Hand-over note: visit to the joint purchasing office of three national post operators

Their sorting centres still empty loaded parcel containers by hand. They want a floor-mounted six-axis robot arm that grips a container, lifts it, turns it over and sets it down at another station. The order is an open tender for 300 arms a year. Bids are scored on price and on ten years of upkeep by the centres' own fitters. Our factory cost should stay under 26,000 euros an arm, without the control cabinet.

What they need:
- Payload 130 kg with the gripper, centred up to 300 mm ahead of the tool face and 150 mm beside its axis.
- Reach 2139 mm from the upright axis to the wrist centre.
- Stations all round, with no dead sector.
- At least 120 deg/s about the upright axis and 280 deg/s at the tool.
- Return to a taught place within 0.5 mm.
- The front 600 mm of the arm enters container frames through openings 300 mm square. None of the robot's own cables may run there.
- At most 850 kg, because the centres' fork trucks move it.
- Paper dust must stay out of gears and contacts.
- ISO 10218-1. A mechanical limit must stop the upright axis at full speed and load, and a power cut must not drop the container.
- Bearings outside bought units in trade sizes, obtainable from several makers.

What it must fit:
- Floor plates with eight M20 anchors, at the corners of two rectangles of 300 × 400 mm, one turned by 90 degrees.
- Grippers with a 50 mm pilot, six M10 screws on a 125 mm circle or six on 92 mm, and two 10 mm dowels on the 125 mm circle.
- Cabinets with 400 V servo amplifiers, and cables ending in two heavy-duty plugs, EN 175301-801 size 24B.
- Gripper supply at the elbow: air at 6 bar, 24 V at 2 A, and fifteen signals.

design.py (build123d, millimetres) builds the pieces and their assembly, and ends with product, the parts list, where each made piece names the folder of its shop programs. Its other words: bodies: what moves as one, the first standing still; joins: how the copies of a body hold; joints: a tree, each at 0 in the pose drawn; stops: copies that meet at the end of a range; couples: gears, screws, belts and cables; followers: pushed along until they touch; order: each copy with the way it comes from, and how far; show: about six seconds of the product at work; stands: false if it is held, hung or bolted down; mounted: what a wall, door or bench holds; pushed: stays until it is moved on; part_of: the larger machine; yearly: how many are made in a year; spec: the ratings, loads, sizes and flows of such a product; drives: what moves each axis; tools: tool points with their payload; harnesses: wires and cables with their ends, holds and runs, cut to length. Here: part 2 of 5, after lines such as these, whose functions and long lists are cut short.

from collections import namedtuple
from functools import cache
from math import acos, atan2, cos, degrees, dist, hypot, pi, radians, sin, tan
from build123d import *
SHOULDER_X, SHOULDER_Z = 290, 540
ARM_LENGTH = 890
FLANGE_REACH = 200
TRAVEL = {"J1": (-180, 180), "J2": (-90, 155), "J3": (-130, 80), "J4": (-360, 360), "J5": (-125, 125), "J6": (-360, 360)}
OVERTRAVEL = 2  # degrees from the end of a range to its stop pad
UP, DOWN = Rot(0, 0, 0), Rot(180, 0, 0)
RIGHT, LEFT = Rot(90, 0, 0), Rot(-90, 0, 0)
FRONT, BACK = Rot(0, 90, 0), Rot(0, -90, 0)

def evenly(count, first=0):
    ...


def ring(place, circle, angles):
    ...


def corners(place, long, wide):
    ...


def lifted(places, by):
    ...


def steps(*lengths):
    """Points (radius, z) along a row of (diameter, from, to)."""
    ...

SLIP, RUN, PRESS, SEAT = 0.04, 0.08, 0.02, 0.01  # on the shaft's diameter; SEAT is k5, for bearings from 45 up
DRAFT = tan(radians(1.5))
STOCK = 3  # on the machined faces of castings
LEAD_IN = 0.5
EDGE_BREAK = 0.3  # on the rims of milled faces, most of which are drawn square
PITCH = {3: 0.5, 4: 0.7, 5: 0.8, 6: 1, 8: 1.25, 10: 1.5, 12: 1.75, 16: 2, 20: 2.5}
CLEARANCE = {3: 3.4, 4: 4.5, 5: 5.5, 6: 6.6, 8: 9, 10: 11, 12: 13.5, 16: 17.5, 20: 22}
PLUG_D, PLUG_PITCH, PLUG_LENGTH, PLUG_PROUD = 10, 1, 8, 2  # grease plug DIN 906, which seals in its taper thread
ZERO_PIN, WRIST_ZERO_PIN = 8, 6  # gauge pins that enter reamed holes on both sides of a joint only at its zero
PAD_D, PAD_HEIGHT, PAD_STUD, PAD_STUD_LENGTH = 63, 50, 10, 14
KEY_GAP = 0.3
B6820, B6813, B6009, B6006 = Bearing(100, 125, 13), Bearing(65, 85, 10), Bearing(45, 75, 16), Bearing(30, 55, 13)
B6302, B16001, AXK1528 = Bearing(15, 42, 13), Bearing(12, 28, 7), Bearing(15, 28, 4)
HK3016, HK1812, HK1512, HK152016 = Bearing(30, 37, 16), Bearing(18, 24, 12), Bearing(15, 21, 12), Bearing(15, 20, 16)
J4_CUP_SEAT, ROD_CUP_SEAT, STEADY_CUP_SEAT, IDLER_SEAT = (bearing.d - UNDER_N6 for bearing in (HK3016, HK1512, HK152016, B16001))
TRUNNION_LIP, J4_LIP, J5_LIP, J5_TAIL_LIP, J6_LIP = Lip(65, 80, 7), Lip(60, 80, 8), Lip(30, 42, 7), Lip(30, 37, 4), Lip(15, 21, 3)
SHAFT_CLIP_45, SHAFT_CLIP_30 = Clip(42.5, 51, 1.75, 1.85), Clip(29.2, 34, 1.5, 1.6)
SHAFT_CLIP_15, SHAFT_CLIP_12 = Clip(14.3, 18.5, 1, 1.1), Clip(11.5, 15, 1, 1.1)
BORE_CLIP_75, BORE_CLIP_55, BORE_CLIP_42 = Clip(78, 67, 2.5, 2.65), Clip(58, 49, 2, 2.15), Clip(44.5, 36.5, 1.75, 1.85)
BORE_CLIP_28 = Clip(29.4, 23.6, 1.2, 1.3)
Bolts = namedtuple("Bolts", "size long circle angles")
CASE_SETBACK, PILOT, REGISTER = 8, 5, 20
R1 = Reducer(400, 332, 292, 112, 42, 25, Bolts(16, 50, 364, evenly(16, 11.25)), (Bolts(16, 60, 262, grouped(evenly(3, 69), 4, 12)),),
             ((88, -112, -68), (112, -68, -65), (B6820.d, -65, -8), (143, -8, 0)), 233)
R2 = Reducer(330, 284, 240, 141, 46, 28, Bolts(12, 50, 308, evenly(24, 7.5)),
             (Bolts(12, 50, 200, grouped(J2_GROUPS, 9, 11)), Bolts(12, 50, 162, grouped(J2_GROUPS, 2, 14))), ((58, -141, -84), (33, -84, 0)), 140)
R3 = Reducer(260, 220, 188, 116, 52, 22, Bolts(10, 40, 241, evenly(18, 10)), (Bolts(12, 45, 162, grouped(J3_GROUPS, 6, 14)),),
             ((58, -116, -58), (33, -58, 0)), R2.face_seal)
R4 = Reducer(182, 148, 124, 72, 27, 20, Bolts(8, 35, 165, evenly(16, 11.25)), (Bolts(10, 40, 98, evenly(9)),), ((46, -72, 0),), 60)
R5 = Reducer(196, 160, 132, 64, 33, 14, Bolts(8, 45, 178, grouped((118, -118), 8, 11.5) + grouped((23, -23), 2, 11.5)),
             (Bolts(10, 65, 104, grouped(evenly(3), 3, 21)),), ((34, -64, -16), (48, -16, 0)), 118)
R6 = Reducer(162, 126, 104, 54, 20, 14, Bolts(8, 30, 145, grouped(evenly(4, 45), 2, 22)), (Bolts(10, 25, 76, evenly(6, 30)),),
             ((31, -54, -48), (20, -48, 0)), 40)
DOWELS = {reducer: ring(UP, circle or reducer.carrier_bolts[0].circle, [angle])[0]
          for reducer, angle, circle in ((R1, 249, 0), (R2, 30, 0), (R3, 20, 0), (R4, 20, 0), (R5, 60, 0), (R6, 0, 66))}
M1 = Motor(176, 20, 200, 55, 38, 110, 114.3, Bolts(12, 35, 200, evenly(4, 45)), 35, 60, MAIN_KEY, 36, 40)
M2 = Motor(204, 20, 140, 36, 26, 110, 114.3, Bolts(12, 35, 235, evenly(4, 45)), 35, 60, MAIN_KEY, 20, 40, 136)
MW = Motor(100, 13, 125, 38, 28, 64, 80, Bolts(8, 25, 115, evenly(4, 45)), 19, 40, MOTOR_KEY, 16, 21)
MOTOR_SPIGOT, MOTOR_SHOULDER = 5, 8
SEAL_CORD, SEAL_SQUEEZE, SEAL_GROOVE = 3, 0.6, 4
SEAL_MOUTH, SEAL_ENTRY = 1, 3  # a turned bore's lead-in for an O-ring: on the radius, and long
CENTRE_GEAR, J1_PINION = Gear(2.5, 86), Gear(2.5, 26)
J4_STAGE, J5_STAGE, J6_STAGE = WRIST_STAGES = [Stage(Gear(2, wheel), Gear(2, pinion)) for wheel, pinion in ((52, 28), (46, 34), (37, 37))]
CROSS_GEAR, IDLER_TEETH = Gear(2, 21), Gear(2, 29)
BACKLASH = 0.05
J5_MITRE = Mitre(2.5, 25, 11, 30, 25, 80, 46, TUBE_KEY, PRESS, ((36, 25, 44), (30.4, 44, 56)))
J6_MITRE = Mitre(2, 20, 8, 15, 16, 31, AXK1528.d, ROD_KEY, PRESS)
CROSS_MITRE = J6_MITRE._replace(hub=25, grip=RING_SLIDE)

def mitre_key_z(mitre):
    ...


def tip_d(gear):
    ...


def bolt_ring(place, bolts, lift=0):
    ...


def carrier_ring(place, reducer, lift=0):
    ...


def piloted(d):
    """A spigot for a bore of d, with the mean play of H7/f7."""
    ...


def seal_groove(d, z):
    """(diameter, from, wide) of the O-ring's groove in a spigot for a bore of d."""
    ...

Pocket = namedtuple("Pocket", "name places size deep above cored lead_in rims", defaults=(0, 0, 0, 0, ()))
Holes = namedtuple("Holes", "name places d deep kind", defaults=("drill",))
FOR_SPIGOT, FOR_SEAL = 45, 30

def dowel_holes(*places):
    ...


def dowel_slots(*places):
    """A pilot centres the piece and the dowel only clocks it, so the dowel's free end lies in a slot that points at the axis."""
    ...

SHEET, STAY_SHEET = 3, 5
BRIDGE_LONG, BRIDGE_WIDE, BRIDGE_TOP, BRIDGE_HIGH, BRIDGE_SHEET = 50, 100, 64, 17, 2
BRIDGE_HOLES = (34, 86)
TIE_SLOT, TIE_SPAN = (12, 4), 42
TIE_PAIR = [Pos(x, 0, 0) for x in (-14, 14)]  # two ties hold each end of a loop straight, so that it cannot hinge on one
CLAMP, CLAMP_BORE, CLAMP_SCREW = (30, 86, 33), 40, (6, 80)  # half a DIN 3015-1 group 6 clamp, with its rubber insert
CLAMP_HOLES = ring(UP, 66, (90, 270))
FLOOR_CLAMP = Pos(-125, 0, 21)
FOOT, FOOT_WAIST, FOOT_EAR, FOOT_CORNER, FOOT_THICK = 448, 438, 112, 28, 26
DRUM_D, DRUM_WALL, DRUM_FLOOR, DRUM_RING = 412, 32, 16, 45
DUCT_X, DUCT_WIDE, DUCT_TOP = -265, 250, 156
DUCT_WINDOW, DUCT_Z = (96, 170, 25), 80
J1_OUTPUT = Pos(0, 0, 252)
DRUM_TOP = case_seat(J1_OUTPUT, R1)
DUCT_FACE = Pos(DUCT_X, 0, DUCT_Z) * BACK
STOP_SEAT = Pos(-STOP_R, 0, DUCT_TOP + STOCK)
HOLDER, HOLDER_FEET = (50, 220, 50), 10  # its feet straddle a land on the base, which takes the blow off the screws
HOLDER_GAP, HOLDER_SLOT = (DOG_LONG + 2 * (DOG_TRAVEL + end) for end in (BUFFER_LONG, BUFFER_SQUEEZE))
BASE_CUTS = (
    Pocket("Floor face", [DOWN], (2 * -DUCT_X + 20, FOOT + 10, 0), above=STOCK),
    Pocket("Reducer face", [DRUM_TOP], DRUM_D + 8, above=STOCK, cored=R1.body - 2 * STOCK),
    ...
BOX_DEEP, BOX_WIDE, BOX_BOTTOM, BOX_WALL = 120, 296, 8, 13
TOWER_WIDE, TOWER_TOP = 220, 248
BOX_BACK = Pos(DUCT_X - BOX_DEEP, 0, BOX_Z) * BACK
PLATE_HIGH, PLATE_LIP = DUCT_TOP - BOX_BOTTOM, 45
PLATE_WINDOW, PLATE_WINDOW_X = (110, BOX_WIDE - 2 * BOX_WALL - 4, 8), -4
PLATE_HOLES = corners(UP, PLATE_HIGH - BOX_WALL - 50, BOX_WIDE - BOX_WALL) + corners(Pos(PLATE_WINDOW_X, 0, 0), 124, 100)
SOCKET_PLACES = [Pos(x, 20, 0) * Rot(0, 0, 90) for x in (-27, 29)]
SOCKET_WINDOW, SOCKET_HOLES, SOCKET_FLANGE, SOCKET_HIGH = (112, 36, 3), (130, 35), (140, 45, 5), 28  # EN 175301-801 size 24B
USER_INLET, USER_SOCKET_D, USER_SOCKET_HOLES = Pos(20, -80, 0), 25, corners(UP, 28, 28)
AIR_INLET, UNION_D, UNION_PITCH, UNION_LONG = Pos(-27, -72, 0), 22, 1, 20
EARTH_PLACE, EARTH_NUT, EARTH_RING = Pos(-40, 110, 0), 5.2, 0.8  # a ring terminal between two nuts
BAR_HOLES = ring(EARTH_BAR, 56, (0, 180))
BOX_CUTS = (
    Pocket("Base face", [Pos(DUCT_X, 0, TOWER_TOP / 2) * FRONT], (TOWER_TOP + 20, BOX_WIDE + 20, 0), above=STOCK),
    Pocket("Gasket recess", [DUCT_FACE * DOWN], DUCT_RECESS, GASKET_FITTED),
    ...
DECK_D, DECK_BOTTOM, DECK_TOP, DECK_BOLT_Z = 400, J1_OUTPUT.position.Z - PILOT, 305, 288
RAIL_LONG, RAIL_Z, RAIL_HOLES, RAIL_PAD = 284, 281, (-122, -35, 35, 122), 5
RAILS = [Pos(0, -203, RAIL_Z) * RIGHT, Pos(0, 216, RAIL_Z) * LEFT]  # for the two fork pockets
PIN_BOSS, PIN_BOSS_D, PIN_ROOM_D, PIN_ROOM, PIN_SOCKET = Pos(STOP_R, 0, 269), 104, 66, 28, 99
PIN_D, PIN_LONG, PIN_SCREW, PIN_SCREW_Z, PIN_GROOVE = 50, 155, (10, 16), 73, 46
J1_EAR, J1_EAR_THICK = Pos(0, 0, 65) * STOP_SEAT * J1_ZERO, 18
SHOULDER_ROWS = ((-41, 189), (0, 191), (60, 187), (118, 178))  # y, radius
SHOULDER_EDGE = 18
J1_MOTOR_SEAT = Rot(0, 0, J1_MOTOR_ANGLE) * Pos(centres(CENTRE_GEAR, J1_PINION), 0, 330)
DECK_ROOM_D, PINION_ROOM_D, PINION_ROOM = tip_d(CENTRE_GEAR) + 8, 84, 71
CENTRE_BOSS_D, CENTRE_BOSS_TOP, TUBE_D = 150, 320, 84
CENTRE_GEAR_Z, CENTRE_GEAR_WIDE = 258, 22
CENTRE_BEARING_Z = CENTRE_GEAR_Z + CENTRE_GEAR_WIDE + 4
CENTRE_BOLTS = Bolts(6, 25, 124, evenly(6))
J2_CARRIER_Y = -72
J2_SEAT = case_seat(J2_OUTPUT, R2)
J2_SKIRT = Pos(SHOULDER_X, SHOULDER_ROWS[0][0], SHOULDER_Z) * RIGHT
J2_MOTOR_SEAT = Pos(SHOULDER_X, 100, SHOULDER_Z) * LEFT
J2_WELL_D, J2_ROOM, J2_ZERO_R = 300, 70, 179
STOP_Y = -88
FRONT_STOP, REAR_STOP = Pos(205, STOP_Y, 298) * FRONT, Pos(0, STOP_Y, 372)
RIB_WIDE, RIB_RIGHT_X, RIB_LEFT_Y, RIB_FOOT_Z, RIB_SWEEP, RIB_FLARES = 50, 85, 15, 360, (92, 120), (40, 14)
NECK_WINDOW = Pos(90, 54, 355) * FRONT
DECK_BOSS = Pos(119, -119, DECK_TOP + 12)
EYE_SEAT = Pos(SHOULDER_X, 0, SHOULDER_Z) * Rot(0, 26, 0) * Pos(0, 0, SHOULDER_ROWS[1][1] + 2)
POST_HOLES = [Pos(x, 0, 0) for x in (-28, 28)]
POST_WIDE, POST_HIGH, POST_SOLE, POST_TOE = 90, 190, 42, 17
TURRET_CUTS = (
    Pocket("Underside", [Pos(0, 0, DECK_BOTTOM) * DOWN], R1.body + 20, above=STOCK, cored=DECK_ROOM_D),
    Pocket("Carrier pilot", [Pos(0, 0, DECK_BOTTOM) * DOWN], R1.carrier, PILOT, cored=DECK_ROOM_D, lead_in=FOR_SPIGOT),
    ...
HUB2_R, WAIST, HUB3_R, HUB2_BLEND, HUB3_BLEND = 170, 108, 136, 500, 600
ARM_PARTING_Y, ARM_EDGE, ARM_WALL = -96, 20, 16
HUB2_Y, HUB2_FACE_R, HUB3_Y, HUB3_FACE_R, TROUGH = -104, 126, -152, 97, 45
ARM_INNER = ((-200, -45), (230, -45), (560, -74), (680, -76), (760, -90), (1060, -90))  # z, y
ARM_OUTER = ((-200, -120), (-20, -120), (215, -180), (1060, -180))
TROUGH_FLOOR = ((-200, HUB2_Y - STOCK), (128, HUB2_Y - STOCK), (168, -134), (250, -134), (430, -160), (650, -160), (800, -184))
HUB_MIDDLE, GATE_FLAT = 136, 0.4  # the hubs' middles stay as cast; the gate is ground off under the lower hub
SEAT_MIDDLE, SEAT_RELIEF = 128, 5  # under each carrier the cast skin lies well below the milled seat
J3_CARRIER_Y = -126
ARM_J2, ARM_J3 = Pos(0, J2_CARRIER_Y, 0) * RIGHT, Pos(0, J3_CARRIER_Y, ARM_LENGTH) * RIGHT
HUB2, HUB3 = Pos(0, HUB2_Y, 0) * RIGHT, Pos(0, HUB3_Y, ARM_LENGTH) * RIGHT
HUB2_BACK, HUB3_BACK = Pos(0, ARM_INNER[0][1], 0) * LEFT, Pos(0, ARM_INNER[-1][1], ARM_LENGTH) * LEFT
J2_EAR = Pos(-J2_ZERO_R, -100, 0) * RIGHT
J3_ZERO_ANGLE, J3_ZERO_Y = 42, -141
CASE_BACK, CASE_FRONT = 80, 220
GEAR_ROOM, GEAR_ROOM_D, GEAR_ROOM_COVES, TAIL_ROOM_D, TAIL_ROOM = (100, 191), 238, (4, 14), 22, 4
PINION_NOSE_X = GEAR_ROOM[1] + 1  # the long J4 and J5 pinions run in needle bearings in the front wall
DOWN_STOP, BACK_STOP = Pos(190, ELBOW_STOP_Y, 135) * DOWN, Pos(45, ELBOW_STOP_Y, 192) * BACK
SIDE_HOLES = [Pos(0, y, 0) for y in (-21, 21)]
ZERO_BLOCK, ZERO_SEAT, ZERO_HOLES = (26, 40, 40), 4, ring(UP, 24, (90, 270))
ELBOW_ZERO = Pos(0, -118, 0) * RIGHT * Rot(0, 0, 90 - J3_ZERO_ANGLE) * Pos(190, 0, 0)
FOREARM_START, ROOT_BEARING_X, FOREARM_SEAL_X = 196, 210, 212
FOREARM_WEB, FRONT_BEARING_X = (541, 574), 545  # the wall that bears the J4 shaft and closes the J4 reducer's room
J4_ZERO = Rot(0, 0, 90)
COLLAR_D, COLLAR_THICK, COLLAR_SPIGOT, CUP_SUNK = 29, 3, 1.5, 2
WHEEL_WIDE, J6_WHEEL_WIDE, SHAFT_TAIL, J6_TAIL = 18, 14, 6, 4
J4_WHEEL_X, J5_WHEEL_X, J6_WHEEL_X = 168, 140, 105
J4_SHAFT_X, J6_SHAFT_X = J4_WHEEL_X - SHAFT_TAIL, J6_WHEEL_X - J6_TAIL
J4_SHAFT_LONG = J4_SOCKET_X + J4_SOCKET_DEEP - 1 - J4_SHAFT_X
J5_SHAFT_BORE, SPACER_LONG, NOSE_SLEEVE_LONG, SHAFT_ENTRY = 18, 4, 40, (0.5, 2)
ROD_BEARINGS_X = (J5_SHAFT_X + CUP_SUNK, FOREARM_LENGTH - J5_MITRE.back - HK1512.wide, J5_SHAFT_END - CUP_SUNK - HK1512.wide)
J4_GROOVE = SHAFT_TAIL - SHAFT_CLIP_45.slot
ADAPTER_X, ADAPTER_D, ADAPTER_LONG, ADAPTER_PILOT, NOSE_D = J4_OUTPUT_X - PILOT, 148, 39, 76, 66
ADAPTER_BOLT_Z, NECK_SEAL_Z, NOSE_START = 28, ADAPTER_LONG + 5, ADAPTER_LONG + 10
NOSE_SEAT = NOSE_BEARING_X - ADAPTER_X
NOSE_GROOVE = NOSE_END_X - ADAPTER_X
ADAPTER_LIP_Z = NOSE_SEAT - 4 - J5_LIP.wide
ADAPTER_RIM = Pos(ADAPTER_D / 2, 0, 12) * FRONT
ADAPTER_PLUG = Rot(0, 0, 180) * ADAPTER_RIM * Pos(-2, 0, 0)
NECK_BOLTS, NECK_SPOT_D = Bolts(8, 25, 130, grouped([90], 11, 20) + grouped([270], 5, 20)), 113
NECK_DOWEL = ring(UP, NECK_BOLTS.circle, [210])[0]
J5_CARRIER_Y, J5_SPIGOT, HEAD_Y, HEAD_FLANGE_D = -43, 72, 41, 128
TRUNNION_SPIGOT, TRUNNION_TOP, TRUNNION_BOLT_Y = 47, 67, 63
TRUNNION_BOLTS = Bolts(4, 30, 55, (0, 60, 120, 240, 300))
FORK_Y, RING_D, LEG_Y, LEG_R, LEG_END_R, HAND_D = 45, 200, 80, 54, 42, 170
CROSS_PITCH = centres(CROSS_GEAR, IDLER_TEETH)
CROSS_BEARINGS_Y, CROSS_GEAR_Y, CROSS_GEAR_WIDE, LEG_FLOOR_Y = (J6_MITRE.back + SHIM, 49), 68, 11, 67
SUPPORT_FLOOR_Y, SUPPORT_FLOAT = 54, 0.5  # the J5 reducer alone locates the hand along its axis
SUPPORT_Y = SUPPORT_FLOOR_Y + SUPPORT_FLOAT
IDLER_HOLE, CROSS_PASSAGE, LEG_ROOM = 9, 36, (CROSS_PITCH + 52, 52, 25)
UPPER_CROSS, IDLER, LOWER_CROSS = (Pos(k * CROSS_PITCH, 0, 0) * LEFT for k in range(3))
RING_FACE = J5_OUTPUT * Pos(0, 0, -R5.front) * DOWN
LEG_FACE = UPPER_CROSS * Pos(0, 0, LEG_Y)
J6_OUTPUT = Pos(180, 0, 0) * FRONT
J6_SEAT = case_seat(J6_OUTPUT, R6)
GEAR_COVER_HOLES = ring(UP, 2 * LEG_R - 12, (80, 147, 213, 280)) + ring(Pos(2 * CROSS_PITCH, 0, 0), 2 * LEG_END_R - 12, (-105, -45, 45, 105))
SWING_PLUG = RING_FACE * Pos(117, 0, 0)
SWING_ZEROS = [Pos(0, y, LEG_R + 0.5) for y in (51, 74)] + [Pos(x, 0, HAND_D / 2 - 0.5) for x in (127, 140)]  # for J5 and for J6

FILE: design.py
SWING_CUTS = (
    Pocket("Ring face", [RING_FACE * Pos(20, 0, 0)], (RING_D + 70, RING_D + 10, 0), above=STOCK),
    Pocket("J5 reducer seat", [RING_FACE], R5.body, 32, cored=R5.body - 2 * STOCK, lead_in=FOR_SPIGOT),
    Pocket("Cover face", [IDLER * Pos(0, 0, LEG_Y)], (220, 130, 0), above=STOCK),
    Pocket("Support bearing seat", [LEG_FACE], B6813.d, LEG_Y - SUPPORT_FLOOR_Y, cored=72, lead_in=FOR_SPIGOT),
    Pocket("Trunnion seal seat", [UPPER_CROSS * Pos(0, 0, SUPPORT_FLOOR_Y)], TRUNNION_LIP.d, SUPPORT_FLOOR_Y - FORK_Y + 1, cored=72, lead_in=FOR_SEAL),
    Pocket("Gear room", [Pos(1.5 * CROSS_PITCH, LEG_Y, 0) * LEFT], LEG_ROOM, LEG_Y - LEG_FLOOR_Y),
    Pocket("Idler room", [IDLER * Pos(0, 0, LEG_Y)], tip_d(IDLER_TEETH) + 4, LEG_Y - LEG_FLOOR_Y),
    Pocket("Cross bearing seat", [LOWER_CROSS * Pos(0, 0, LEG_FLOOR_Y)], B6302.d, LEG_FLOOR_Y - CROSS_BEARINGS_Y[0], lead_in=FOR_SPIGOT),
    Pocket("Cross shaft passage", [LOWER_CROSS * Pos(0, 0, CROSS_BEARINGS_Y[0])], CROSS_PASSAGE, 4),
    Pocket("J6 reducer face", [J6_SEAT], HAND_D + 30, above=STOCK, cored=R6.body - 2 * STOCK),
    Pocket("J6 reducer seat", [J6_SEAT], R6.body, 21, cored=40, lead_in=FOR_SEAL),
    Holes("J5 reducer threads", bolt_ring(RING_FACE, R5.case_bolts), 8, 20, "tap"),
    Holes("Grease hole", [SWING_PLUG], PLUG_D, 54, "plug"),
    Holes("Cover threads", [LEG_FACE * hole for hole in GEAR_COVER_HOLES], 4, 9, "tap"),
    Holes("Idler stud hole", [IDLER * Pos(0, 0, LEG_FLOOR_Y)], IDLER_HOLE, LEG_FLOOR_Y - FORK_Y + 1, "ream"),
    Holes("J6 reducer threads", bolt_ring(J6_SEAT, R6.case_bolts), 8, 18, "tap"),
    Holes("Zero pin holes", SWING_ZEROS, WRIST_ZERO_PIN, 7, "ream"),
)

# ---------------------------------------------------------------- turned pieces: outside and bore as (radius, z), grooves as (diameter, from, wide)
Turned = namedtuple("Turned", "outside inside grooves", defaults=((), ()))

COVER_HIGH, COVER_ROOM, COVER_FLAT_D, COVER_BOLT_Z, PRY_GROOVE = 31, 25, 166, 14, 2.5
WRIST_COVER = Turned([*steps((R5.flange - 2 * PRY_GROOVE, 0, PRY_GROOVE), (R5.flange, PRY_GROOVE, 13)), (COVER_FLAT_D / 2, COVER_HIGH)],
                     [(R5.body / 2 + SEAL_MOUTH, 0), *steps((R5.body, SEAL_ENTRY, COVER_ROOM))])
WRIST_COVER_CUTS = (
    Pocket("Counterbores", bolt_ring(UP, R5.case_bolts, COVER_BOLT_Z), 14, above=COVER_HIGH - COVER_BOLT_Z),
    Holes("Screw holes", bolt_ring(UP, R5.case_bolts, COVER_BOLT_Z), CLEARANCE[8], COVER_BOLT_Z + 1),
    Holes("Grease hole", [Pos(0, 0, COVER_HIGH)], PLUG_D, 9, "plug"),
)

TOOL_D, TOOL_CIRCLES, TOOL_PILOT, TOOL_BOLT_Z = 142, (125, 92), 50, 14
TOOL_HIGH = FLANGE_REACH - J6_OUTPUT.position.X + PILOT
TOOL_FLANGE = Turned(steps((TOOL_D, 0, TOOL_HIGH)), steps((R6.carrier, 0, PILOT), (0, PILOT, TOOL_HIGH - 8), (TOOL_PILOT, TOOL_HIGH - 8, TOOL_HIGH)))
TOOL_FLANGE_CUTS = (
    Pocket("Counterbores", carrier_ring(UP, R6, TOOL_BOLT_Z), 18, above=TOOL_HIGH - TOOL_BOLT_Z),
    Holes("Carrier holes", carrier_ring(UP, R6, TOOL_BOLT_Z), CLEARANCE[10], TOOL_BOLT_Z - PILOT + 1),
    *(Holes("Tool threads", ring(Pos(0, 0, TOOL_HIGH), circle, evenly(6)), 10, deep, "tap") for circle, deep in zip(TOOL_CIRCLES, (15, 13))),
    Holes("Tool dowel holes", ring(Pos(0, 0, TOOL_HIGH), TOOL_CIRCLES[0], (90, 270)), 10, 12, "ream"),
    dowel_slots(Pos(0, 0, PILOT) * DOWELS[R6] * DOWN),
)

TUBE_BORE, GUIDE_BORE = 74, 65
TUBE_FLANGE, TUBE_BOLTS = 6, Bolts(5, 16, 104, evenly(4, 45))
TUBE_Z = J1_OUTPUT.position.Z - R1.long - TUBE_FLANGE
TUBE_LONG = CENTRE_BOSS_TOP + 2 - TUBE_Z
TUBE_FOOT_D, TUBE_SEAL_Z, TUBE_FOOT_SEAL_Z = R1.bore[0][0], TUBE_LONG - 12, 13
CABLE_TUBE = Turned(steps((118, 0, TUBE_FLANGE), (piloted(TUBE_FOOT_D), TUBE_FLANGE, 18), (TUBE_D - 0.3, 18, TUBE_LONG)),
                    [(40, 0), *steps((TUBE_BORE, 3, TUBE_LONG - 3)), (40, TUBE_LONG)], (seal_groove(TUBE_D, TUBE_SEAL_Z), seal_groove(TUBE_FOOT_D, TUBE_FOOT_SEAL_Z)))
# The guide tube keeps the harness on the J1 axis up to its arch.
GUIDE_SPIGOT, GUIDE_LONG = 30, 190
GUIDE_TUBE = Turned(steps((TUBE_BORE + 0.1, -GUIDE_SPIGOT, 0), (82, 0, GUIDE_LONG)),
                    [(35, -GUIDE_SPIGOT), *steps((GUIDE_BORE, 6 - GUIDE_SPIGOT, GUIDE_LONG - 10)), (38, GUIDE_LONG)])
STOP_PIN = Turned(steps((PIN_D - RUN, PIN_SOCKET - PIN_LONG, PIN_SOCKET)), grooves=((PIN_GROOVE, PIN_SCREW_Z - 5.5, 11),))
CENTRE_HUB = CENTRE_BEARING_Z - CENTRE_GEAR_Z
CENTRE_WHEEL = Turned(steps((tip_d(CENTRE_GEAR), 0, CENTRE_GEAR_WIDE), (106, CENTRE_GEAR_WIDE, CENTRE_HUB), (B6820.bore + SEAT, CENTRE_HUB, CENTRE_HUB + B6820.wide)),
                      steps((100, 0, PILOT), (88, PILOT, CENTRE_HUB + B6820.wide)))
CENTRE_BOLT_Z = 15
CENTRE_GEAR_CUTS = (
    Pocket("Counterbores", bolt_ring(UP, CENTRE_BOLTS, CENTRE_BOLT_Z), 12, above=CENTRE_GEAR_WIDE - CENTRE_BOLT_Z),
    Holes("Screw holes", bolt_ring(UP, CENTRE_BOLTS, CENTRE_BOLT_Z), CLEARANCE[6], CENTRE_BOLT_Z + 1),
)
J1_PINION_TEETH, J1_PINION_SEAT = (40, 65), 53
J1_PINION_BLANK = Turned(steps((54, 0, J1_PINION_TEETH[0]), (tip_d(J1_PINION), *J1_PINION_TEETH)), steps((M1.shaft, 0, J1_PINION_SEAT), (45, J1_PINION_SEAT, J1_PINION_TEETH[1])))
PINION_WASHER = Turned(steps((44, 0, 3)), steps((CLEARANCE[8], 0, 3)))
PINION_BORE, PINION_KEYWAY, PINION_SCREW_Z, PINION_KEEPER = 36, 31, 43, 22
PINION_X = CASE_BACK + MOTOR_SHOULDER
J4_PINION_TEETH, J5_PINION_TEETH, J6_PINION_TEETH = ((x - PINION_X - 1, x - PINION_X + wide + 1)
                                                     for x, wide in ((J4_WHEEL_X, WHEEL_WIDE), (J5_WHEEL_X, WHEEL_WIDE), (J6_WHEEL_X, J6_WHEEL_WIDE)))


def pinion_blank(gear, teeth):
    """A pinion whose teeth lie beyond the motor's shaft ends in a journal, with a shoulder that keeps the needle cup in its seat."""
    journal, shoulder = teeth[0] > PINION_BORE, GEAR_ROOM[1] - PINION_X
    end = PINION_NOSE_X + HK1812.wide + 1 - PINION_X if journal else PINION_SCREW_Z
    nose = [(PINION_KEEPER, teeth[1], shoulder), (HK1812.bore, shoulder, end)] if journal else [(36, teeth[1], end)]
    return Turned(steps((36, 0, teeth[0]), (tip_d(gear), *teeth), *nose),
                  steps((MW.shaft, 0, PINION_BORE), (CLEARANCE[6], PINION_BORE, PINION_SCREW_Z), *[(11, PINION_SCREW_Z, end)] * journal), ((26, PINION_KEYWAY - 1, 4),))


J4_HUB, J4_JOURNAL, J4_TAIL = ROOT_BEARING_X - J4_WHEEL_X, B6009.bore + SEAT, HK3016.wide + J5_TAIL_LIP.wide
J4_WHEEL = Turned(steps((tip_d(J4_STAGE.wheel), 0, WHEEL_WIDE), (J4_LIP.bore, WHEEL_WIDE, J4_HUB - 5), (54, J4_HUB - 1, J4_HUB)), steps((J4_JOURNAL - PRESS, 0, J4_HUB)))
J5_WHEEL = Turned(steps((tip_d(J5_STAGE.wheel), 0, WHEEL_WIDE)), steps((J5_MITRE.bore - PRESS, 0, WHEEL_WIDE)))
J6_WHEEL = Turned(steps((tip_d(J6_STAGE.wheel), 0, J6_WHEEL_WIDE)), steps((J6_MITRE.bore - PRESS, 0, J6_WHEEL_WIDE)))
J4_COLLAR = (ROOT_BEARING_X + B6009.wide - J4_SHAFT_X, FRONT_BEARING_X - J4_SHAFT_X)
J4_SHAFT = Turned(steps((B6009.bore - 0.2, 0, J4_TAIL), (J4_JOURNAL, J4_TAIL + 1, J4_COLLAR[0]), (50, *J4_COLLAR), (J4_JOURNAL, J4_COLLAR[1], J4_SHAFT_LONG)),
                  steps((J4_CUP_SEAT, 0, J4_TAIL), (34, J4_TAIL, J4_SHAFT_LONG)), ((SHAFT_CLIP_45.groove, J4_GROOVE, SHAFT_CLIP_45.slot),))
ADAPTER = Turned(steps((ADAPTER_D, 0, ADAPTER_LONG), (piloted(ADAPTER_PILOT), ADAPTER_LONG, NOSE_START), (NOSE_D, NOSE_START, NOSE_GROOVE + 6)),
                 steps((R4.carrier, 0, PILOT), (36, PILOT, ADAPTER_LIP_Z), (J5_LIP.d, ADAPTER_LIP_Z, NOSE_SEAT - 4), (48, NOSE_SEAT - 4, NOSE_SEAT), (B6006.d, NOSE_SEAT, NOSE_GROOVE + 6)),
                 ((BORE_CLIP_55.groove, NOSE_GROOVE, BORE_CLIP_55.slot), seal_groove(ADAPTER_PILOT, NECK_SEAL_Z)))
ADAPTER_CUTS = (
    Holes("Carrier holes", [hole * DOWN for hole in carrier_ring(UP, R4, PILOT)], CLEARANCE[10], ADAPTER_LONG - PILOT + 1),
    Holes("Counterbores", carrier_ring(UP, R4, ADAPTER_LONG), 17.5, ADAPTER_LONG - ADAPTER_BOLT_Z, "flat"),
    dowel_slots(Pos(0, 0, PILOT) * DOWELS[R4] * DOWN),
    dowel_holes(Pos(0, 0, ADAPTER_LONG) * NECK_DOWEL),
    Holes("Neck threads", bolt_ring(UP, NECK_BOLTS, ADAPTER_LONG), 8, 18, "tap"),
    Holes("Grease hole", [ADAPTER_PLUG], PLUG_D, 57, "plug"),
    Holes("Zero pin hole", [J4_ZERO * ADAPTER_RIM], WRIST_ZERO_PIN, 9, "ream"),
)
CROSS_MIDDLE, CROSS_TOP = (y + B6302.wide for y in CROSS_BEARINGS_Y)
SUPPORT_TOP = SUPPORT_Y + B6813.wide
TRUNNION = Turned([*steps((piloted(TRUNNION_SPIGOT), CROSS_BEARINGS_Y[0], HEAD_Y)), (B6813.bore / 2 - SEAL_MOUTH, HEAD_Y),
                   *steps((B6813.bore + SEAT, HEAD_Y + SEAL_ENTRY, SUPPORT_TOP), (70, SUPPORT_TOP, TRUNNION_TOP))],
                  steps((B6302.d, CROSS_BEARINGS_Y[0], CROSS_MIDDLE), (CROSS_PASSAGE, CROSS_MIDDLE, CROSS_BEARINGS_Y[1]), (B6302.d, CROSS_BEARINGS_Y[1], TRUNNION_TOP)))
TRUNNION_CUTS = (
    Holes("Counterbores", bolt_ring(UP, TRUNNION_BOLTS, TRUNNION_TOP), 7.5, TRUNNION_TOP - TRUNNION_BOLT_Y, "flat"),
    Holes("Screw holes", bolt_ring(UP, TRUNNION_BOLTS, TRUNNION_BOLT_Y), CLEARANCE[4], TRUNNION_BOLT_Y - HEAD_Y + 1),
)
# A screw through the cross shaft draws its mitre gear, shim and inner rings tight against the collar.
CROSS_TEETH, DRAW_SCREW_Y, MITRE_NUT = (CROSS_GEAR_Y, CROSS_GEAR_Y + CROSS_GEAR_WIDE), 65, (5, 19, 5)
CROSS_KEY, CROSS_END = mitre_key_z(CROSS_MITRE) + 1, CROSS_MITRE.front + 0.5
CROSS_SHAFT = Turned(steps((B6302.bore, CROSS_END, CROSS_TOP), (21, CROSS_TOP, CROSS_GEAR_Y), (tip_d(CROSS_GEAR), *CROSS_TEETH)),
                     steps((CLEARANCE[5], CROSS_END, DRAW_SCREW_Y), (10, DRAW_SCREW_Y, CROSS_TEETH[1])))
CROSS_SPACER = Turned(steps((21, CROSS_MIDDLE, CROSS_BEARINGS_Y[1])), steps((B6302.bore + 0.1, CROSS_MIDDLE, CROSS_BEARINGS_Y[1])))
# The idler's bearing lies between a shoulder and a circlip, both in the gear and on the stud.
IDLER_WIDE, IDLER_BEARING_Z = 11.5, 1.5
IDLER_CLIP_Z = IDLER_BEARING_Z + B16001.wide
IDLER_GEAR = Turned(steps((tip_d(IDLER_TEETH), 0, IDLER_WIDE)), steps((25, 0, IDLER_BEARING_Z), (IDLER_SEAT, IDLER_BEARING_Z, IDLER_WIDE)),
                    ((BORE_CLIP_28.groove, IDLER_CLIP_Z, BORE_CLIP_28.slot),))
IDLER_COLLAR, IDLER_SHANK = LEG_FLOOR_Y - CROSS_GEAR_Y, IDLER_HOLE + 0.03
IDLER_STUD = Turned(steps((IDLER_SHANK, IDLER_COLLAR - 18, IDLER_COLLAR), (14.5, IDLER_COLLAR, IDLER_BEARING_Z), (B16001.bore, IDLER_BEARING_Z, IDLER_WIDE)),
                    grooves=((SHAFT_CLIP_12.groove, IDLER_CLIP_Z, SHAFT_CLIP_12.slot),))
SPACER = Turned(steps((37, 0, SPACER_LONG)), steps((B6006.bore + 0.1, 0, SPACER_LONG)))  # lapped at assembly to set the J5 mitre gears' mesh
NOSE_SLEEVE = Turned(steps((37, 0, NOSE_SLEEVE_LONG)), steps((B6006.bore + 0.1, 0, NOSE_SLEEVE_LONG)))
DISTANCE_LONG = ROD_BEARINGS_X[2] - ROD_BEARINGS_X[1] - HK1512.wide
DISTANCE_RING = Turned(steps((HK1512.d - 0.1, 0, DISTANCE_LONG)), steps((17, 0, DISTANCE_LONG)))
THRUST_COLLAR = Turned(steps((ROD_CUP_SEAT + PRESS, -COLLAR_SPIGOT, 0), (COLLAR_D, 0, COLLAR_THICK)), steps((AXK1528.bore + 0.5, -COLLAR_SPIGOT, COLLAR_THICK)))
CABLE_TUBE_CUTS = (Holes("Screw holes", bolt_ring(DOWN, TUBE_BOLTS), CLEARANCE[5], TUBE_FLANGE + 1),)
J1_INPUT_FOOT = J1_OUTPUT.position.Z + R1.bore[2][1] - CENTRE_GEAR_Z
INPUT_SCREW_Z, SHAFT_THREAD, J5_BOLT_GRIP = 70, 22, 50
ZERO_BOLT_Z = 28
ZERO_BLOCK_CUTS = (
    Holes("Screw holes", lifted(ZERO_HOLES, ZERO_BLOCK[2]), CLEARANCE[6], ZERO_BLOCK[2] + 1),
    Holes("Counterbores", lifted(ZERO_HOLES, ZERO_BLOCK[2]), 11, ZERO_BLOCK[2] - ZERO_BOLT_Z, "flat"),
    Holes("Zero pin hole", [Pos(ZERO_BLOCK[0] / 2, 0, ELBOW_ZERO.position.Y - J3_ZERO_Y) * FRONT], ZERO_PIN, ZERO_BLOCK[0] + 1, "ream"),
)

# ---------------------------------------------------------------- bent sheet: middle line (x, z), and cut-outs as (size, places)
MILD_BEND, STRONG_BEND = 1, 1.5  # inner radius in thicknesses, for mild steel and for S355
Bent = namedtuple("Bent", "line thick wide cut_outs bend", defaults=[MILD_BEND])


def tie_slots(place, ties=(UP,)):
    return [place * tie * Pos(0, y, 0) for tie in ties for y in (-TIE_SPAN / 2, TIE_SPAN / 2)]


PANEL_SCREWS = [hole for place in SOCKET_PLACES for hole in corners(place, *SOCKET_HOLES)] + [USER_INLET * hole for hole in USER_SOCKET_HOLES]
CONNECTOR_PLATE = Bent([(-PLATE_HIGH / 2, SHEET / 2), (PLATE_HIGH / 2, SHEET / 2), (PLATE_HIGH / 2, PLATE_LIP)], SHEET, BOX_WIDE + 4,
                       [(CLEARANCE[5], PLATE_HOLES), (CLEARANCE[6], [EARTH_PLACE]), (SOCKET_WINDOW, SOCKET_PLACES), (USER_SOCKET_D, [USER_INLET]),
                        (UNION_D + 0.5, [AIR_INLET]), (CLEARANCE[4], PANEL_SCREWS + BAR_HOLES)])
BRIDGE_HALF = [(BRIDGE_TOP / 2 - BRIDGE_SHEET / 2, BRIDGE_HIGH - BRIDGE_SHEET / 2), (BRIDGE_TOP / 2 - BRIDGE_SHEET / 2, BRIDGE_SHEET / 2), (BRIDGE_WIDE / 2, BRIDGE_SHEET / 2)]
ACROSS = Rot(0, 0, 90)  # a bridge lies across its cable
TIE_BRIDGE = Bent([(-x, z) for x, z in BRIDGE_HALF[::-1]] + BRIDGE_HALF, BRIDGE_SHEET, BRIDGE_LONG,
                  [(CLEARANCE[6], corners(ACROSS, *BRIDGE_HOLES)), (TIE_SLOT, tie_slots(ACROSS * Pos(0, 0, BRIDGE_HIGH), TIE_PAIR))])
POST_CLAMP = Pos(POST_SOLE / 2 + STAY_SHEET, 0, POST_HIGH - 20) * FRONT
HARNESS_POST = Bent([(-POST_TOE, STAY_SHEET / 2), ((POST_SOLE + STAY_SHEET) / 2, STAY_SHEET / 2), ((POST_SOLE + STAY_SHEET) / 2, POST_HIGH)], STAY_SHEET, POST_WIDE,
                    [(CLEARANCE[6], [ACROSS * hole for hole in POST_HOLES]), (CLEARANCE[6], [POST_CLAMP * hole for hole in CLAMP_HOLES])], STRONG_BEND)
USER_LEG, USER_HIGH, USER_WIDE = 34, 76, 150
USER_SOCKET, AIR_OUTLET = (Pos(USER_LEG + SHEET / 2, y, 44) * FRONT for y in (-45, 45))
USER_BRACKET = Bent([(-22, SHEET / 2), (USER_LEG, SHEET / 2), (USER_LEG, USER_HIGH)], SHEET, USER_WIDE,
                    [(CLEARANCE[8], SIDE_HOLES), (USER_SOCKET_D, [USER_SOCKET]), (UNION_D + 0.5, [AIR_OUTLET]),
                     (CLEARANCE[4], [USER_SOCKET * hole for hole in USER_SOCKET_HOLES])], STRONG_BEND)
ELBOW_BRACKET = [(18, -34), (18, 34), (-50, 116), (-122, 116), (-146, 18), (-85, -34)]
ELBOW_TIE = Pos(-87, 90, 0) * Rot(0, 0, 90)  # far from J3, and pointing into the middle of its range
# The cable stay lies on the user bracket's foot, and holds the harness at its branches to the elbow's motors
CABLE_STAY = [(18, -32), (18, 32), (-48, 40), (-48, 70), (-100, 148), (-152, 148), (-152, 82), (-112, 60),
              (-112, -90), (-150, -132), (-150, -198), (-108, -198), (-88, -100), (-48, -62), (-48, -40)]
STAY_TIES = [Pos(x, y, 0) * Rot(0, 0, angle) for x, y, angle in ((-130, -165, 180), (-80, -40, 90), (-126, 115, 135))]


# ================================================================ sketches and features
STANDING, HANGING = (Align.CENTER, Align.CENTER, Align.MIN), (Align.CENTER, Align.CENTER, Align.MAX)


def polygon(points, radius=0, rounded=None):
    """A closed outline; `rounded` names the corners that take the radius, all if left out."""
    with BuildSketch() as sketch:
        with BuildLine():
            Polyline(*points, close=True)
        make_face()
        if radius:
            fillet([v for v in sketch.vertices() if any(dist((v.X, v.Y), p) < 0.001 for p in rounded or points)], radius)
    return sketch.sketch


def oblong(long, wide, corner=0):
    with BuildSketch() as sketch:
        RectangleRounded(long, wide, corner) if corner else Rectangle(long, wide)
    return sketch.sketch


def disc(d):
    with BuildSketch() as sketch:
        Circle(d / 2)
    return sketch.sketch


def slot(long, wide):
    with BuildSketch() as sketch:
        SlotOverall(long, wide)
    return sketch.sketch


def hexagon(flats):
    with BuildSketch() as sketch:
        RegularPolygon(flats / 2, 6, major_radius=False)
    return sketch.sketch


def polar(radius, angle):
    return radius * cos(angle), radius * sin(angle)


def lobe(radius, points, corner=0):
    """A circle about the origin, drawn out along its tangents to a row of points that runs anticlockwise."""
    first = atan2(points[0][1], points[0][0]) - acos(radius / hypot(*points[0]))
    last = atan2(points[-1][1], points[-1][0]) + acos(radius / hypot(*points[-1]))
    with BuildSketch() as sketch:
        with BuildLine():
            Polyline(polar(radius, first), *points, polar(radius, last))
            ThreePointArc(polar(radius, last), polar(radius, last + (first - last) % (2 * pi) / 2), polar(radius, first))
        make_face()
        if corner:
            fillet([v for v in sketch.vertices() if hypot(v.X, v.Y) > radius + 1], corner)
    return sketch.sketch


def link(large, small, apart):
    """Two circles on the x axis and their common tangents."""
    turn = acos((large - small) / apart)
    (ax, ay), (bx, by) = polar(large, turn), polar(small, turn)
    with BuildSketch() as sketch:
        with BuildLine():
            ThreePointArc((ax, ay), (-large, 0), (ax, -ay))
            Line((ax, -ay), (apart + bx, -by))
            ThreePointArc((apart + bx, -by), (apart + small, 0), (apart + bx, by))
            Line((apart + bx, by), (ax, ay))
        make_face()
    return sketch.sketch


def at_y(y):
    """The plane of a side view: x to the right, z up."""
    return Pos(0, y, 0) * RIGHT


def prism(place, sketch, long, mode=Mode.ADD):
    extrude(place * sketch, abs(long), dir=Plane(place).z_dir * (1 if long > 0 else -1), mode=mode)


def drafted(place, long, wide, corner, high):
    """A rounded block that stands on its place and narrows to the given size at its top."""
    grow = abs(high) * DRAFT
    loft([place * oblong(long + 2 * grow, wide + 2 * grow, corner + grow), place * Pos(0, 0, high) * oblong(long, wide, corner)], ruled=True)


def spun(sketch, place=UP, mode=Mode.ADD):
    """Revolves a half section (radius, z) about the z of its place."""
    revolve(place * (Plane.XZ * sketch), Axis(place.position, Plane(place).z_dir), mode=mode)


def rounds(*lengths, place=UP, mode=Mode.ADD):
    spun(polygon([(0, lengths[0][1]), *steps(*lengths), (0, lengths[-1][2])]), place, mode)


def half_section(piece, lead_in=LEAD_IN):
    """The outline of a turned piece, anticlockwise, with a chamfer on each square outer corner."""
    low, high = piece.outside[0][1], piece.outside[-1][1]
    inside = list(piece.inside) or [(0, low)]
    if inside[-1][1] < high:
        inside += [(0, inside[-1][1]), (0, high)]
    plain = list(dict.fromkeys([*piece.outside, *inside[::-1]]))
    points = []
    for a, b, c in zip(plain[-1:] + plain, plain, plain[1:] + plain[:1]):
        turn = ((b[0] - a[0]) * (c[1] - b[1]) - (b[1] - a[1]) * (c[0] - b[0])) / dist(a, b) / dist(b, c)
        size = lead_in if min(dist(a, b), dist(b, c)) > 1.5 else 0.3
        ends = (a, c) if turn > 0.99 and b[0] > 4 else ()
        points += [tuple(q + (p - q) * size / dist(end, b) for p, q in zip(end, b)) for end in ends] or [b]
    return points


def groove_wall(piece, groove):
    """The radius of the round face that a groove is cut into."""
    d, start, _ = groove
    faces = [a[0] for side in (piece.outside, piece.inside) for a, b in zip(side, side[1:]) if a[1] <= start < b[1]]
    return min(faces, key=lambda radius: abs(radius - d / 2))


def cut_groove(d, wall, start, wide, place=UP):
    past = wall + (1 if wall > d else -1)
    spun(polygon(steps((d, start, start + wide), (past, start + wide, start))), place, Mode.SUBTRACT)


def cut_face_groove(bore):
    """The groove for an O-ring of this bore, in the face z = 0."""
    middle, floor = bore + SEAL_CORD, SEAL_SQUEEZE - SEAL_CORD
    spun(polygon(steps((middle - SEAL_GROOVE, floor, 0), (middle + SEAL_GROOVE, 0, floor))), mode=Mode.SUBTRACT)


def turn(piece):
    spun(polygon(half_section(piece)))
    for groove in piece.grooves:
        cut_groove(groove[0], 2 * groove_wall(piece, groove), *groove[1:])


def hole_steps(holes):
    """(diameter, depth) as finished, and as drilled."""
    if holes.kind == "tap":
        return (holes.d, holes.deep), (round(holes.d - PITCH[holes.d] + 0.01, 1), holes.deep + 2 * PITCH[holes.d])
    if holes.kind == "plug":
        return (holes.d, PLUG_LENGTH + 1), (holes.d - PLUG_PITCH, holes.deep + 2)
    if holes.kind == "ream":
        return (holes.d, holes.deep), (round(holes.d) - (0.2 if holes.d < 13 else 0.5), holes.deep + 1)
    return (holes.d, holes.deep), (holes.d, holes.deep)


def cutter(cut):
    """What one Pocket or hole takes away, about its place."""
    with BuildPart() as tool:
        if isinstance(cut, Holes):
            (d, deep), (core, drilled) = hole_steps(cut)
            rounds(*[(core, -drilled, -deep)] * (core < d), (d, -deep, 0.5))
        elif isinstance(cut.size, tuple):
            prism(Pos(0, 0, -cut.deep), oblong(*cut.size), cut.deep + cut.above + 0.5)
        else:
            r = cut.size / 2
            slope = tan(radians(cut.lead_in))
            mouth = [(r, -1 / slope), (r + 1 + slope / 2, 0.5)] if slope else [(r, cut.above + 0.5)]
            spun(polygon([(0, -cut.deep), (r, -cut.deep), *mouth, (0, mouth[-1][1])]))
    return tool.part.solid()


def machine(cuts):
    """Cuts faces and seats out of the part that is being built, and then the holes."""
    for batch in [[cut] for cut in cuts if isinstance(cut, Pocket)] + [[cut for cut in cuts if isinstance(cut, Holes)]]:
        if batch:
            add([place * tool for cut, tool in zip(batch, map(cutter, batch)) for place in cut.places], mode=Mode.SUBTRACT)
            if isinstance(batch[0], Pocket) and batch[0].rims:
                break_rims(batch[0])


def break_rims(pocket):
    """Chamfers the edges that a Pocket has just left on the cast skin."""
    levels, left = [Plane(place) for rim in pocket.rims for place in lifted(pocket.places, rim)], edges(Select.NEW)
    chamfer([edge for edge in edges() if edge in left and any(level.contains(edge @ 0.5, 0.01) for level in levels)], EDGE_BREAK)


def pierce(places, d, deep):
    with Locations(*places):
        Cylinder(d / 2, deep, align=HANGING, mode=Mode.SUBTRACT)


def half_tooth(module, teeth, radius):
    """Half the angle that an involute tooth of 20 degrees fills at a radius."""
    pressure = radians(20)
    there = acos(min(1, module * teeth / 2 * cos(pressure) / radius))
    return (pi / 2 - BACKLASH / module) / teeth + tan(pressure) - pressure - tan(there) + there

def cut_teeth(gear, start, end):
    """Tooth gaps all round, with a tooth on +x."""
    pitch_r = gear.module * gear.teeth / 2
    root, tip = pitch_r - 1.25 * gear.module, pitch_r + gear.module + 0.2
    foot = max(root, pitch_r * cos(radians(20)))
    flank = [(r, half_tooth(*gear, r)) for r in (foot, (foot + tip) / 2, tip)]
    edges = []
    for middle in map(radians, evenly(gear.teeth)):
        for side in (1, -1):
            points = [polar(r, middle + side * angle) for r, angle in flank]
            edges.append(Edge.make_three_point_arc(*points))
            if foot > root:
                edges.append(Edge.make_line(polar(root, middle + side * flank[0][1]), points[0]))
        edges.append(Edge.make_line(polar(tip, middle - flank[-1][1]), polar(tip, middle + flank[-1][1])))
        edges.append(Edge.make_line(polar(root, middle + flank[0][1]), polar(root, middle + 2 * pi / gear.teeth - flank[0][1])))
    gaps = Face(Wire.make_circle(tip + 1), [Wire(edges)])
    prism(Pos(0, 0, start - 0.1), gaps, end - start + 0.2, Mode.SUBTRACT)


def keyway_top(bore, key):
    return bore / 2 + key.high - key.sunk + KEY_GAP


def cut_hub_keyway(bore, key, start, end):
    top = keyway_top(bore, key)
    prism(Pos(top / 2, 0, start), oblong(top, key.wide), end - start, Mode.SUBTRACT)


def key_seat(d, key, z):
    """The floor of a shaft's keyway, on its +x side."""
    return Pos(d / 2 - key.sunk, 0, z) * FRONT


def shaft_key(d, key, z, mode=Mode.SUBTRACT):
    prism(key_seat(d, key, z), slot(key.long, key.wide), key.high, mode)


def rim_of(faces):
    edges = [edge for face in faces for edge in face.edges()]
    return [edge for edge in edges if edges.count(edge) == 1]


def blend(part, radius, where=lambda middle: True):
    """Rounds the seams that the last feature made."""
    fillet([edge for edge in part.edges(Select.NEW) if where(edge @ 0.5)], radius)


# ================================================================ castings
def foot_outline(grow):
    with BuildSketch() as sketch:
        Rectangle(FOOT_WAIST + 2 * grow, FOOT_WAIST + 2 * grow)
        with GridLocations(FOOT - FOOT_EAR, FOOT - FOOT_EAR, 2, 2):
            RectangleRounded(FOOT_EAR + 2 * grow, FOOT_EAR + 2 * grow, FOOT_CORNER + grow)
    return sketch.sketch


@cache
def base_body():
    top = DRUM_TOP.position.Z + STOCK
    with BuildPart() as body:
        loft([Pos(0, 0, -STOCK) * foot_outline(0), Pos(0, 0, FOOT_THICK) * foot_outline(-1)], ruled=True)
        fillet(body.edges().group_by(Axis.Z)[-1], 3)
        spun(polygon([(0, -STOCK), (DRUM_D / 2 + (top + STOCK) * DRAFT, -STOCK), (DRUM_D / 2, top), (0, top)]))
        blend(body, 4, lambda middle: middle.Z > 0)
        drafted(Pos((DUCT_X - STOCK) / 2, 0, -STOCK), -DUCT_X, DUCT_WIDE, 6, DUCT_TOP + STOCK)
        blend(body, 3, lambda middle: middle.Z > FOOT_THICK + 10)
        drafted(STOP_SEAT * Pos(0, 0, -2 * STOCK), HOLDER[0] + 2, HOLDER_GAP + 14, 6, 3 * STOCK)
    return body.part


@cache
def base_room():
    top, wall, mouth = DRUM_TOP.position.Z, DRUM_D / 2 - DRUM_WALL, R1.body / 2 - STOCK
    with BuildPart() as room:
        turns = [(wall, DRUM_FLOOR), (wall, top - DRUM_RING)]
        spun(polygon([(0, -STOCK), (60, -STOCK), (60, DRUM_FLOOR), *turns, (mouth, top - DRUM_RING), (mouth, top + STOCK), (0, top + STOCK)], 8, turns))
        prism(Pos(0, 0, DUCT_Z) * BACK, oblong(*DUCT_WINDOW), 12 - DUCT_X)
        prism(FLOOR_CLAMP, oblong(CLAMP[0] + 8, CLAMP[1] + 8, 6), -DRUM_FLOOR, Mode.SUBTRACT)
    return room.part


def make_base():
    with BuildPart() as base:
        add(base_body())
        add(base_room(), mode=Mode.SUBTRACT)
        machine(BASE_CUTS)
    return base.part


def box_outline(grow, stock=0):
    """The connector box from behind, with the battery tower on top."""
    half = [(BOX_WIDE / 2 + grow + stock, BOX_BOTTOM - grow), (BOX_WIDE / 2 + grow + stock, DUCT_TOP + grow),
            (TOWER_WIDE / 2 + grow, DUCT_TOP + grow), (TOWER_WIDE / 2 + grow, TOWER_TOP + grow + stock)]
    return polygon(half + [(-y, z) for y, z in half[::-1]], 5)


@cache
def box_body():
    back, front = DUCT_X - BOX_DEEP - STOCK, DUCT_X + STOCK
    with BuildPart() as body:
        loft([Plane.YZ.offset(back) * box_outline((front - back) * DRAFT - 1, STOCK), Plane.YZ.offset(front) * box_outline(-1, STOCK)], ruled=True)
    return body.part


@cache
def box_room():
    with BuildPart() as room:
        prism(Plane.YZ.offset(DUCT_X - BOX_WALL).location, box_outline(-BOX_WALL), 2 * BOX_WALL - BOX_DEEP)
        prism(BOX_BACK * Pos(PLATE_WINDOW_X, 0, STOCK), oblong(*PLATE_WINDOW), -2 * BOX_WALL)
        prism(DUCT_FACE * Pos(0, 0, -STOCK), oblong(*DUCT_WINDOW), 2 * BOX_WALL)
    return room.part


def make_connector_box():
    with BuildPart() as box:
        add(box_body())
        add(box_room(), mode=Mode.SUBTRACT)
        machine(BOX_CUTS)
    return box.part


def shoulder_outline(y, radius):
    """The shoulder's barrel, and the neck that sweeps down from it into the deck."""
    shrink = SHOULDER_ROWS[1][1] - radius
    back, toe = (-radius, DECK_BOTTOM + 8 - SHOULDER_Z), (178 - 0.8 * shrink - SHOULDER_X, DECK_BOTTOM + 8 - SHOULDER_Z)
    chin = radians(-28)
    with BuildSketch() as sketch:
        with BuildLine():
            ThreePointArc(polar(radius, chin), (0, radius), (-radius, 0))
            Polyline((-radius, 0), back, toe)
            TangentArc(polar(radius, chin), toe, tangent=(sin(chin), -cos(chin)))
        make_face()
    return Pos(SHOULDER_X, y, SHOULDER_Z) * RIGHT * sketch.sketch


def turret_rib():
    neck, side = SHOULDER_X - SHOULDER_ROWS[0][1], SHOULDER_ROWS[0][0]
    flares, half = [(RIB_RIGHT_X, side), (neck, RIB_LEFT_Y)], RIB_WIDE / 2
    run, rise = RIB_SWEEP
    with BuildSketch() as plan:
        add(polygon([(0, STOP_Y - half), flares[0], (neck + 25, side), (neck + 25, RIB_LEFT_Y + 15), (neck, RIB_LEFT_Y + 15), flares[1], (0, STOP_Y + half)]))
        for corner, radius in zip(flares, RIB_FLARES):
            fillet(plan.vertices().sort_by_distance(corner)[0], radius)
    with BuildSketch() as profile:
        add(polygon([(0, DECK_TOP - 5), (neck + 25, DECK_TOP - 5), (neck + 25, RIB_FOOT_Z + rise), (neck, RIB_FOOT_Z + rise), (neck - run, RIB_FOOT_Z), (0, RIB_FOOT_Z)]))
        with Locations((neck - run + 1, RIB_FOOT_Z + rise)):
            Ellipse(run, rise, mode=Mode.SUBTRACT)
    with BuildPart() as rib:
        prism(UP, plan.sketch, SHOULDER_Z)
        prism(at_y(50), profile.sketch, 200, Mode.INTERSECT)
    return rib.part


@cache
def turret_body():
    deck = DECK_TOP - DECK_BOTTOM
    with BuildPart() as body:
        loft([shoulder_outline(*row) for row in SHOULDER_ROWS[1:]])
        y, radius = SHOULDER_ROWS[-1]
        loft([shoulder_outline(y + SHOULDER_EDGE * (sin(a) - sin(0.2)), radius + SHOULDER_EDGE * (cos(a) - cos(0.2))) for a in (0.2, 0.5, 0.8, 1.1, 1.4)])
        loft([shoulder_outline(*row) for row in SHOULDER_ROWS[:2]], ruled=True)
        rounds((2 * SHOULDER_ROWS[0][1] - 4, -1, STOCK), place=J2_SKIRT)
        rim = [(DECK_D / 2, DECK_BOTTOM), (DECK_D / 2, DECK_TOP)]
        boss = [(CENTRE_BOSS_D / 2 + 6, DECK_TOP), (CENTRE_BOSS_D / 2, CENTRE_BOSS_TOP)]
        spun(polygon([(0, DECK_BOTTOM - STOCK), *steps((R1.body + 16, DECK_BOTTOM - STOCK, DECK_BOTTOM)), *rim, *boss, (0, CENTRE_BOSS_TOP)], 6, rim + boss))
        blend(body, 6, lambda middle: middle.Y > -30 and middle.Z > DECK_TOP - 1)
        # rails for the fork pockets, with a raised pad at each end
        for rail in RAILS:
            prism(rail, oblong(RAIL_LONG, 46, 5), -90)
            for x in (RAIL_HOLES[0], RAIL_HOLES[-1]):
                prism(rail * Pos(x, 0, RAIL_PAD), oblong(44, 52, 6), -34)
        # boss of the J1 stop pin, and the ear for J1's zero pin
        edges = steps((PIN_BOSS_D, 0, PIN_ROOM + 10))
        spun(polygon([(0, 0), *edges, (PIN_ROOM_D / 2, PIN_SCREW_Z), (0, PIN_SCREW_Z)], 5, edges), PIN_BOSS * Rot(0, 0, 90))
        prism(J1_EAR * Pos(23, 0), slot(70, 24), -J1_EAR_THICK)
        # seat of the J1 motor
        prism(J1_MOTOR_SEAT * Pos(0, 0, STOCK), oblong(M1.frame + 10, M1.frame + 10, 28), -STOCK - 40)
        rounds((112, DECK_BOTTOM + 2 - J1_MOTOR_SEAT.position.Z, 0), place=J1_MOTOR_SEAT)
        # posts of the two J2 stop pads
        prism(FRONT_STOP, oblong(72, 72, 8), -70)
        spun(polygon([(0, 0), (PAD_D / 2 + 3, 0), (PAD_D / 2 + 9, -deck - 20), (0, -deck - 20)]), REAR_STOP)
        blend(body, 4)
        add(turret_rib())
        blend(body, 3, lambda middle: middle.Z < CENTRE_BOSS_TOP + 1 or middle.X < PAD_D / 2 + 9)
        rounds((20, -15, 0), place=DECK_BOSS)
        spun(polygon([(0, 0), (12, 0), (24, -6), (0, -6)]), EYE_SEAT)
    return body.part


@cache
def turret_rooms():
    """The gear room in the deck, the J2 reducer's room, and the J2 motor's well."""
    skirt = J2_SEAT.position.Y - SHOULDER_ROWS[0][0]
    # the neck is hollow beside the stop pin's socket, and opens toward the J1 axis
    with BuildPart() as hollow:
        prism(at_y(102), polygon([(130, 288), (215, 288), (305, 330), (296, 354), (205, 370), (130, 440)], 8), 124)
        prism(PIN_BOSS * Pos(50, 0), slot(190, 90), 2 * PIN_SOCKET, Mode.SUBTRACT)
    with BuildPart() as rooms:
        rounds((DECK_ROOM_D, DECK_BOTTOM - STOCK, CENTRE_BEARING_Z), (78, CENTRE_BEARING_Z, CENTRE_BOSS_TOP))
        rounds((PINION_ROOM_D, -PINION_ROOM, STOCK), place=J1_MOTOR_SEAT)
        rounds((M2.spigot - 2 * STOCK, -J2_ROOM - 40, -J2_ROOM), (R2.body + 4, -J2_ROOM, -REGISTER), (R2.body - 2 * STOCK, -REGISTER, STOCK),
               (R2.flange + 8, STOCK, skirt + STOCK), place=J2_SEAT)
        floor = (J2_WELL_D / 2 - 2, STOCK)
        spun(polygon([(0, STOCK), floor, (J2_WELL_D / 2 + 2, 50), (0, 50)], 5, [floor]), J2_MOTOR_SEAT)
        rounds((PIN_ROOM_D - 2 * STOCK, -12, PIN_ROOM - STOCK), (PIN_D - 2 * STOCK, PIN_ROOM - STOCK, PIN_SOCKET - STOCK), place=PIN_BOSS)
        add(hollow.part)
        prism(NECK_WINDOW, slot(76, 54), 46)
    return rooms.part


def make_turret():
    with BuildPart() as turret:
        add(turret_body())
        add(turret_rooms(), mode=Mode.SUBTRACT)
        machine(TURRET_CUTS)
        # the skirt's outer rim, and the chin that runs on from it to the stop pin's boss
        arcs = [edge for edge in turret.edges().filter_by(GeomType.CIRCLE) if Plane(J2_SKIRT).contains(edge @ 0.5, 0.01)]
        chamfer([arc for arc in arcs if round(arc.radius) >= SHOULDER_ROWS[0][1] and (arc @ 0.5).Z > PIN_BOSS.position.Z], EDGE_BREAK)
    return turret.part


def arm_outline(grow, lower=HUB2_R, waist=WAIST, upper=HUB3_R, blends=(HUB2_BLEND, HUB3_BLEND)):
    """Two hubs and the waist between them, joined by hollow arcs."""
    with BuildSketch() as sketch:
        with BuildLine():
            necks = []
            for hub, arc, z, way in ((lower, blends[0], 0, 1), (upper, blends[1], ARM_LENGTH, -1)):
                angle = acos((waist + arc) / (hub + arc))
                touch = ((hub + grow) * cos(angle), z + way * (hub + grow) * sin(angle))
                necks.append((waist + grow, z + way * (hub + arc) * sin(angle)))
                ThreePointArc(touch, (0, z - way * (hub + grow)), (-touch[0], touch[1]))
                for side in (1, -1):
                    TangentArc((side * necks[-1][0], necks[-1][1]), (side * touch[0], touch[1]), tangent=(0, -way))
            for side in (1, -1):
                Line(*[(side * x, z) for x, z in necks])
        make_face()
    return sketch.sketch


def keep_between(inner, outer, radius):
    """Trims the part to what lies between two lines (z, y) of the front view."""
    points = [(y, z) for z, y in (*inner, *outer[::-1])]
    bends = [(y, z) for z, y in (*inner[1:-1], *outer[1:-1])]
    extrude(Plane.YZ * polygon(points, radius, bends), 300, both=True, mode=Mode.INTERSECT)


def stop_lug(hub_z, angle, offset, reach, heel, y_from, y_to):
    """A lug whose face lies `offset` beside the ray from a hub at `angle` from upright; it runs out at `heel`."""
    ray, side = (sin(radians(angle)), cos(radians(angle))), (cos(radians(angle)), -sin(radians(angle)))
    root, tip = ((r * ray[0] + offset * side[0], hub_z + r * ray[1] + offset * side[1]) for r in (120, reach))
    with BuildPart(mode=Mode.PRIVATE) as lug:
        outline = polygon([root, tip, heel], 12, [tip])
        inward = (Vector(root) + Vector(heel) - Vector(tip) * 2).normalized() * 2 * DRAFT
        loft([at_y(y) * Pos(inward * abs(y - ARM_PARTING_Y)) * outline for y in (y_from, ARM_PARTING_Y, y_to)], ruled=True)
        fillet(rim_of(lug.faces().filter_by(Plane.XZ)), 4)
    return lug.part


@cache
def arm_body():
    with BuildPart() as trough:
        keyhole = dict(lower=HUB2_FACE_R, waist=TROUGH, upper=TROUGH + 5, blends=(170, 100))
        loft([at_y(HUB2_Y) * arm_outline(0, **keyhole), at_y(-190) * arm_outline(38, **keyhole)], ruled=True)
        keep_between(TROUGH_FLOOR, ((-200, -188), (800, -188)), 40)
    with BuildPart() as body:
        loft([at_y(y) * arm_outline(-abs(y - ARM_PARTING_Y) * DRAFT) for y in (-40, ARM_PARTING_Y, -190)], ruled=True)
        keep_between(ARM_INNER, ARM_OUTER, 250)
        fillet(rim_of([f for f in body.faces() if f.normal_at().Y < -0.9]), ARM_EDGE)
        front_face = SHOULDER_X - FRONT_STOP.position.X - PAD_HEIGHT
        add(stop_lug(0, 180 - TRAVEL["J2"][1] - OVERTRAVEL, front_face, 296, (85, 280), -54, -112))
        back_face = BACK_STOP.position.X - PAD_HEIGHT
        add(stop_lug(ARM_LENGTH, TRAVEL["J3"][0] - OVERTRAVEL, back_face, 250, (-90, 655), -91, -152))
        loft([at_y(y) * Pos(13 - J2_ZERO_R, 0) * slot(*(size - 2 * abs(y - ARM_PARTING_Y) * DRAFT for size in (50, 24)))
              for y in (HUB2_BACK.position.Y - 1, ARM_PARTING_Y, J2_EAR.position.Y)], ruled=True)
        add(trough.part, mode=Mode.SUBTRACT)
        blend(body, 6)
        spun(polygon([(0, STOCK), (HUB3_FACE_R, STOCK), (HUB3_FACE_R + 3, 24), (HUB3_FACE_R + 10, 30), (0, 30)]), HUB3, Mode.SUBTRACT)
        for back, carrier_y, reducer in ((HUB2_BACK, J2_CARRIER_Y, R2), (HUB3_BACK, J3_CARRIER_Y, R3)):
            floor = (reducer.body / 2 + 3, carrier_y + PILOT - back.position.Y)
            spun(polygon([(0, floor[1]), floor, (floor[0] + 2, 5), (0, 5)], 3, [floor]), back, Mode.SUBTRACT)
        reliefs = lifted([ARM_J2 * DOWN, ARM_J3 * DOWN], -SEAT_RELIEF)
        for faces, d, high in (((HUB2, HUB3), HUB_MIDDLE, STOCK + 1), (reliefs, SEAT_MIDDLE, SEAT_RELIEF + PILOT + 1)):
            for face in faces:
                spun(polygon([(0, 0), (d / 2, 0), (d / 2 + 2, high), (0, high)]), face, Mode.SUBTRACT)
    return body.part
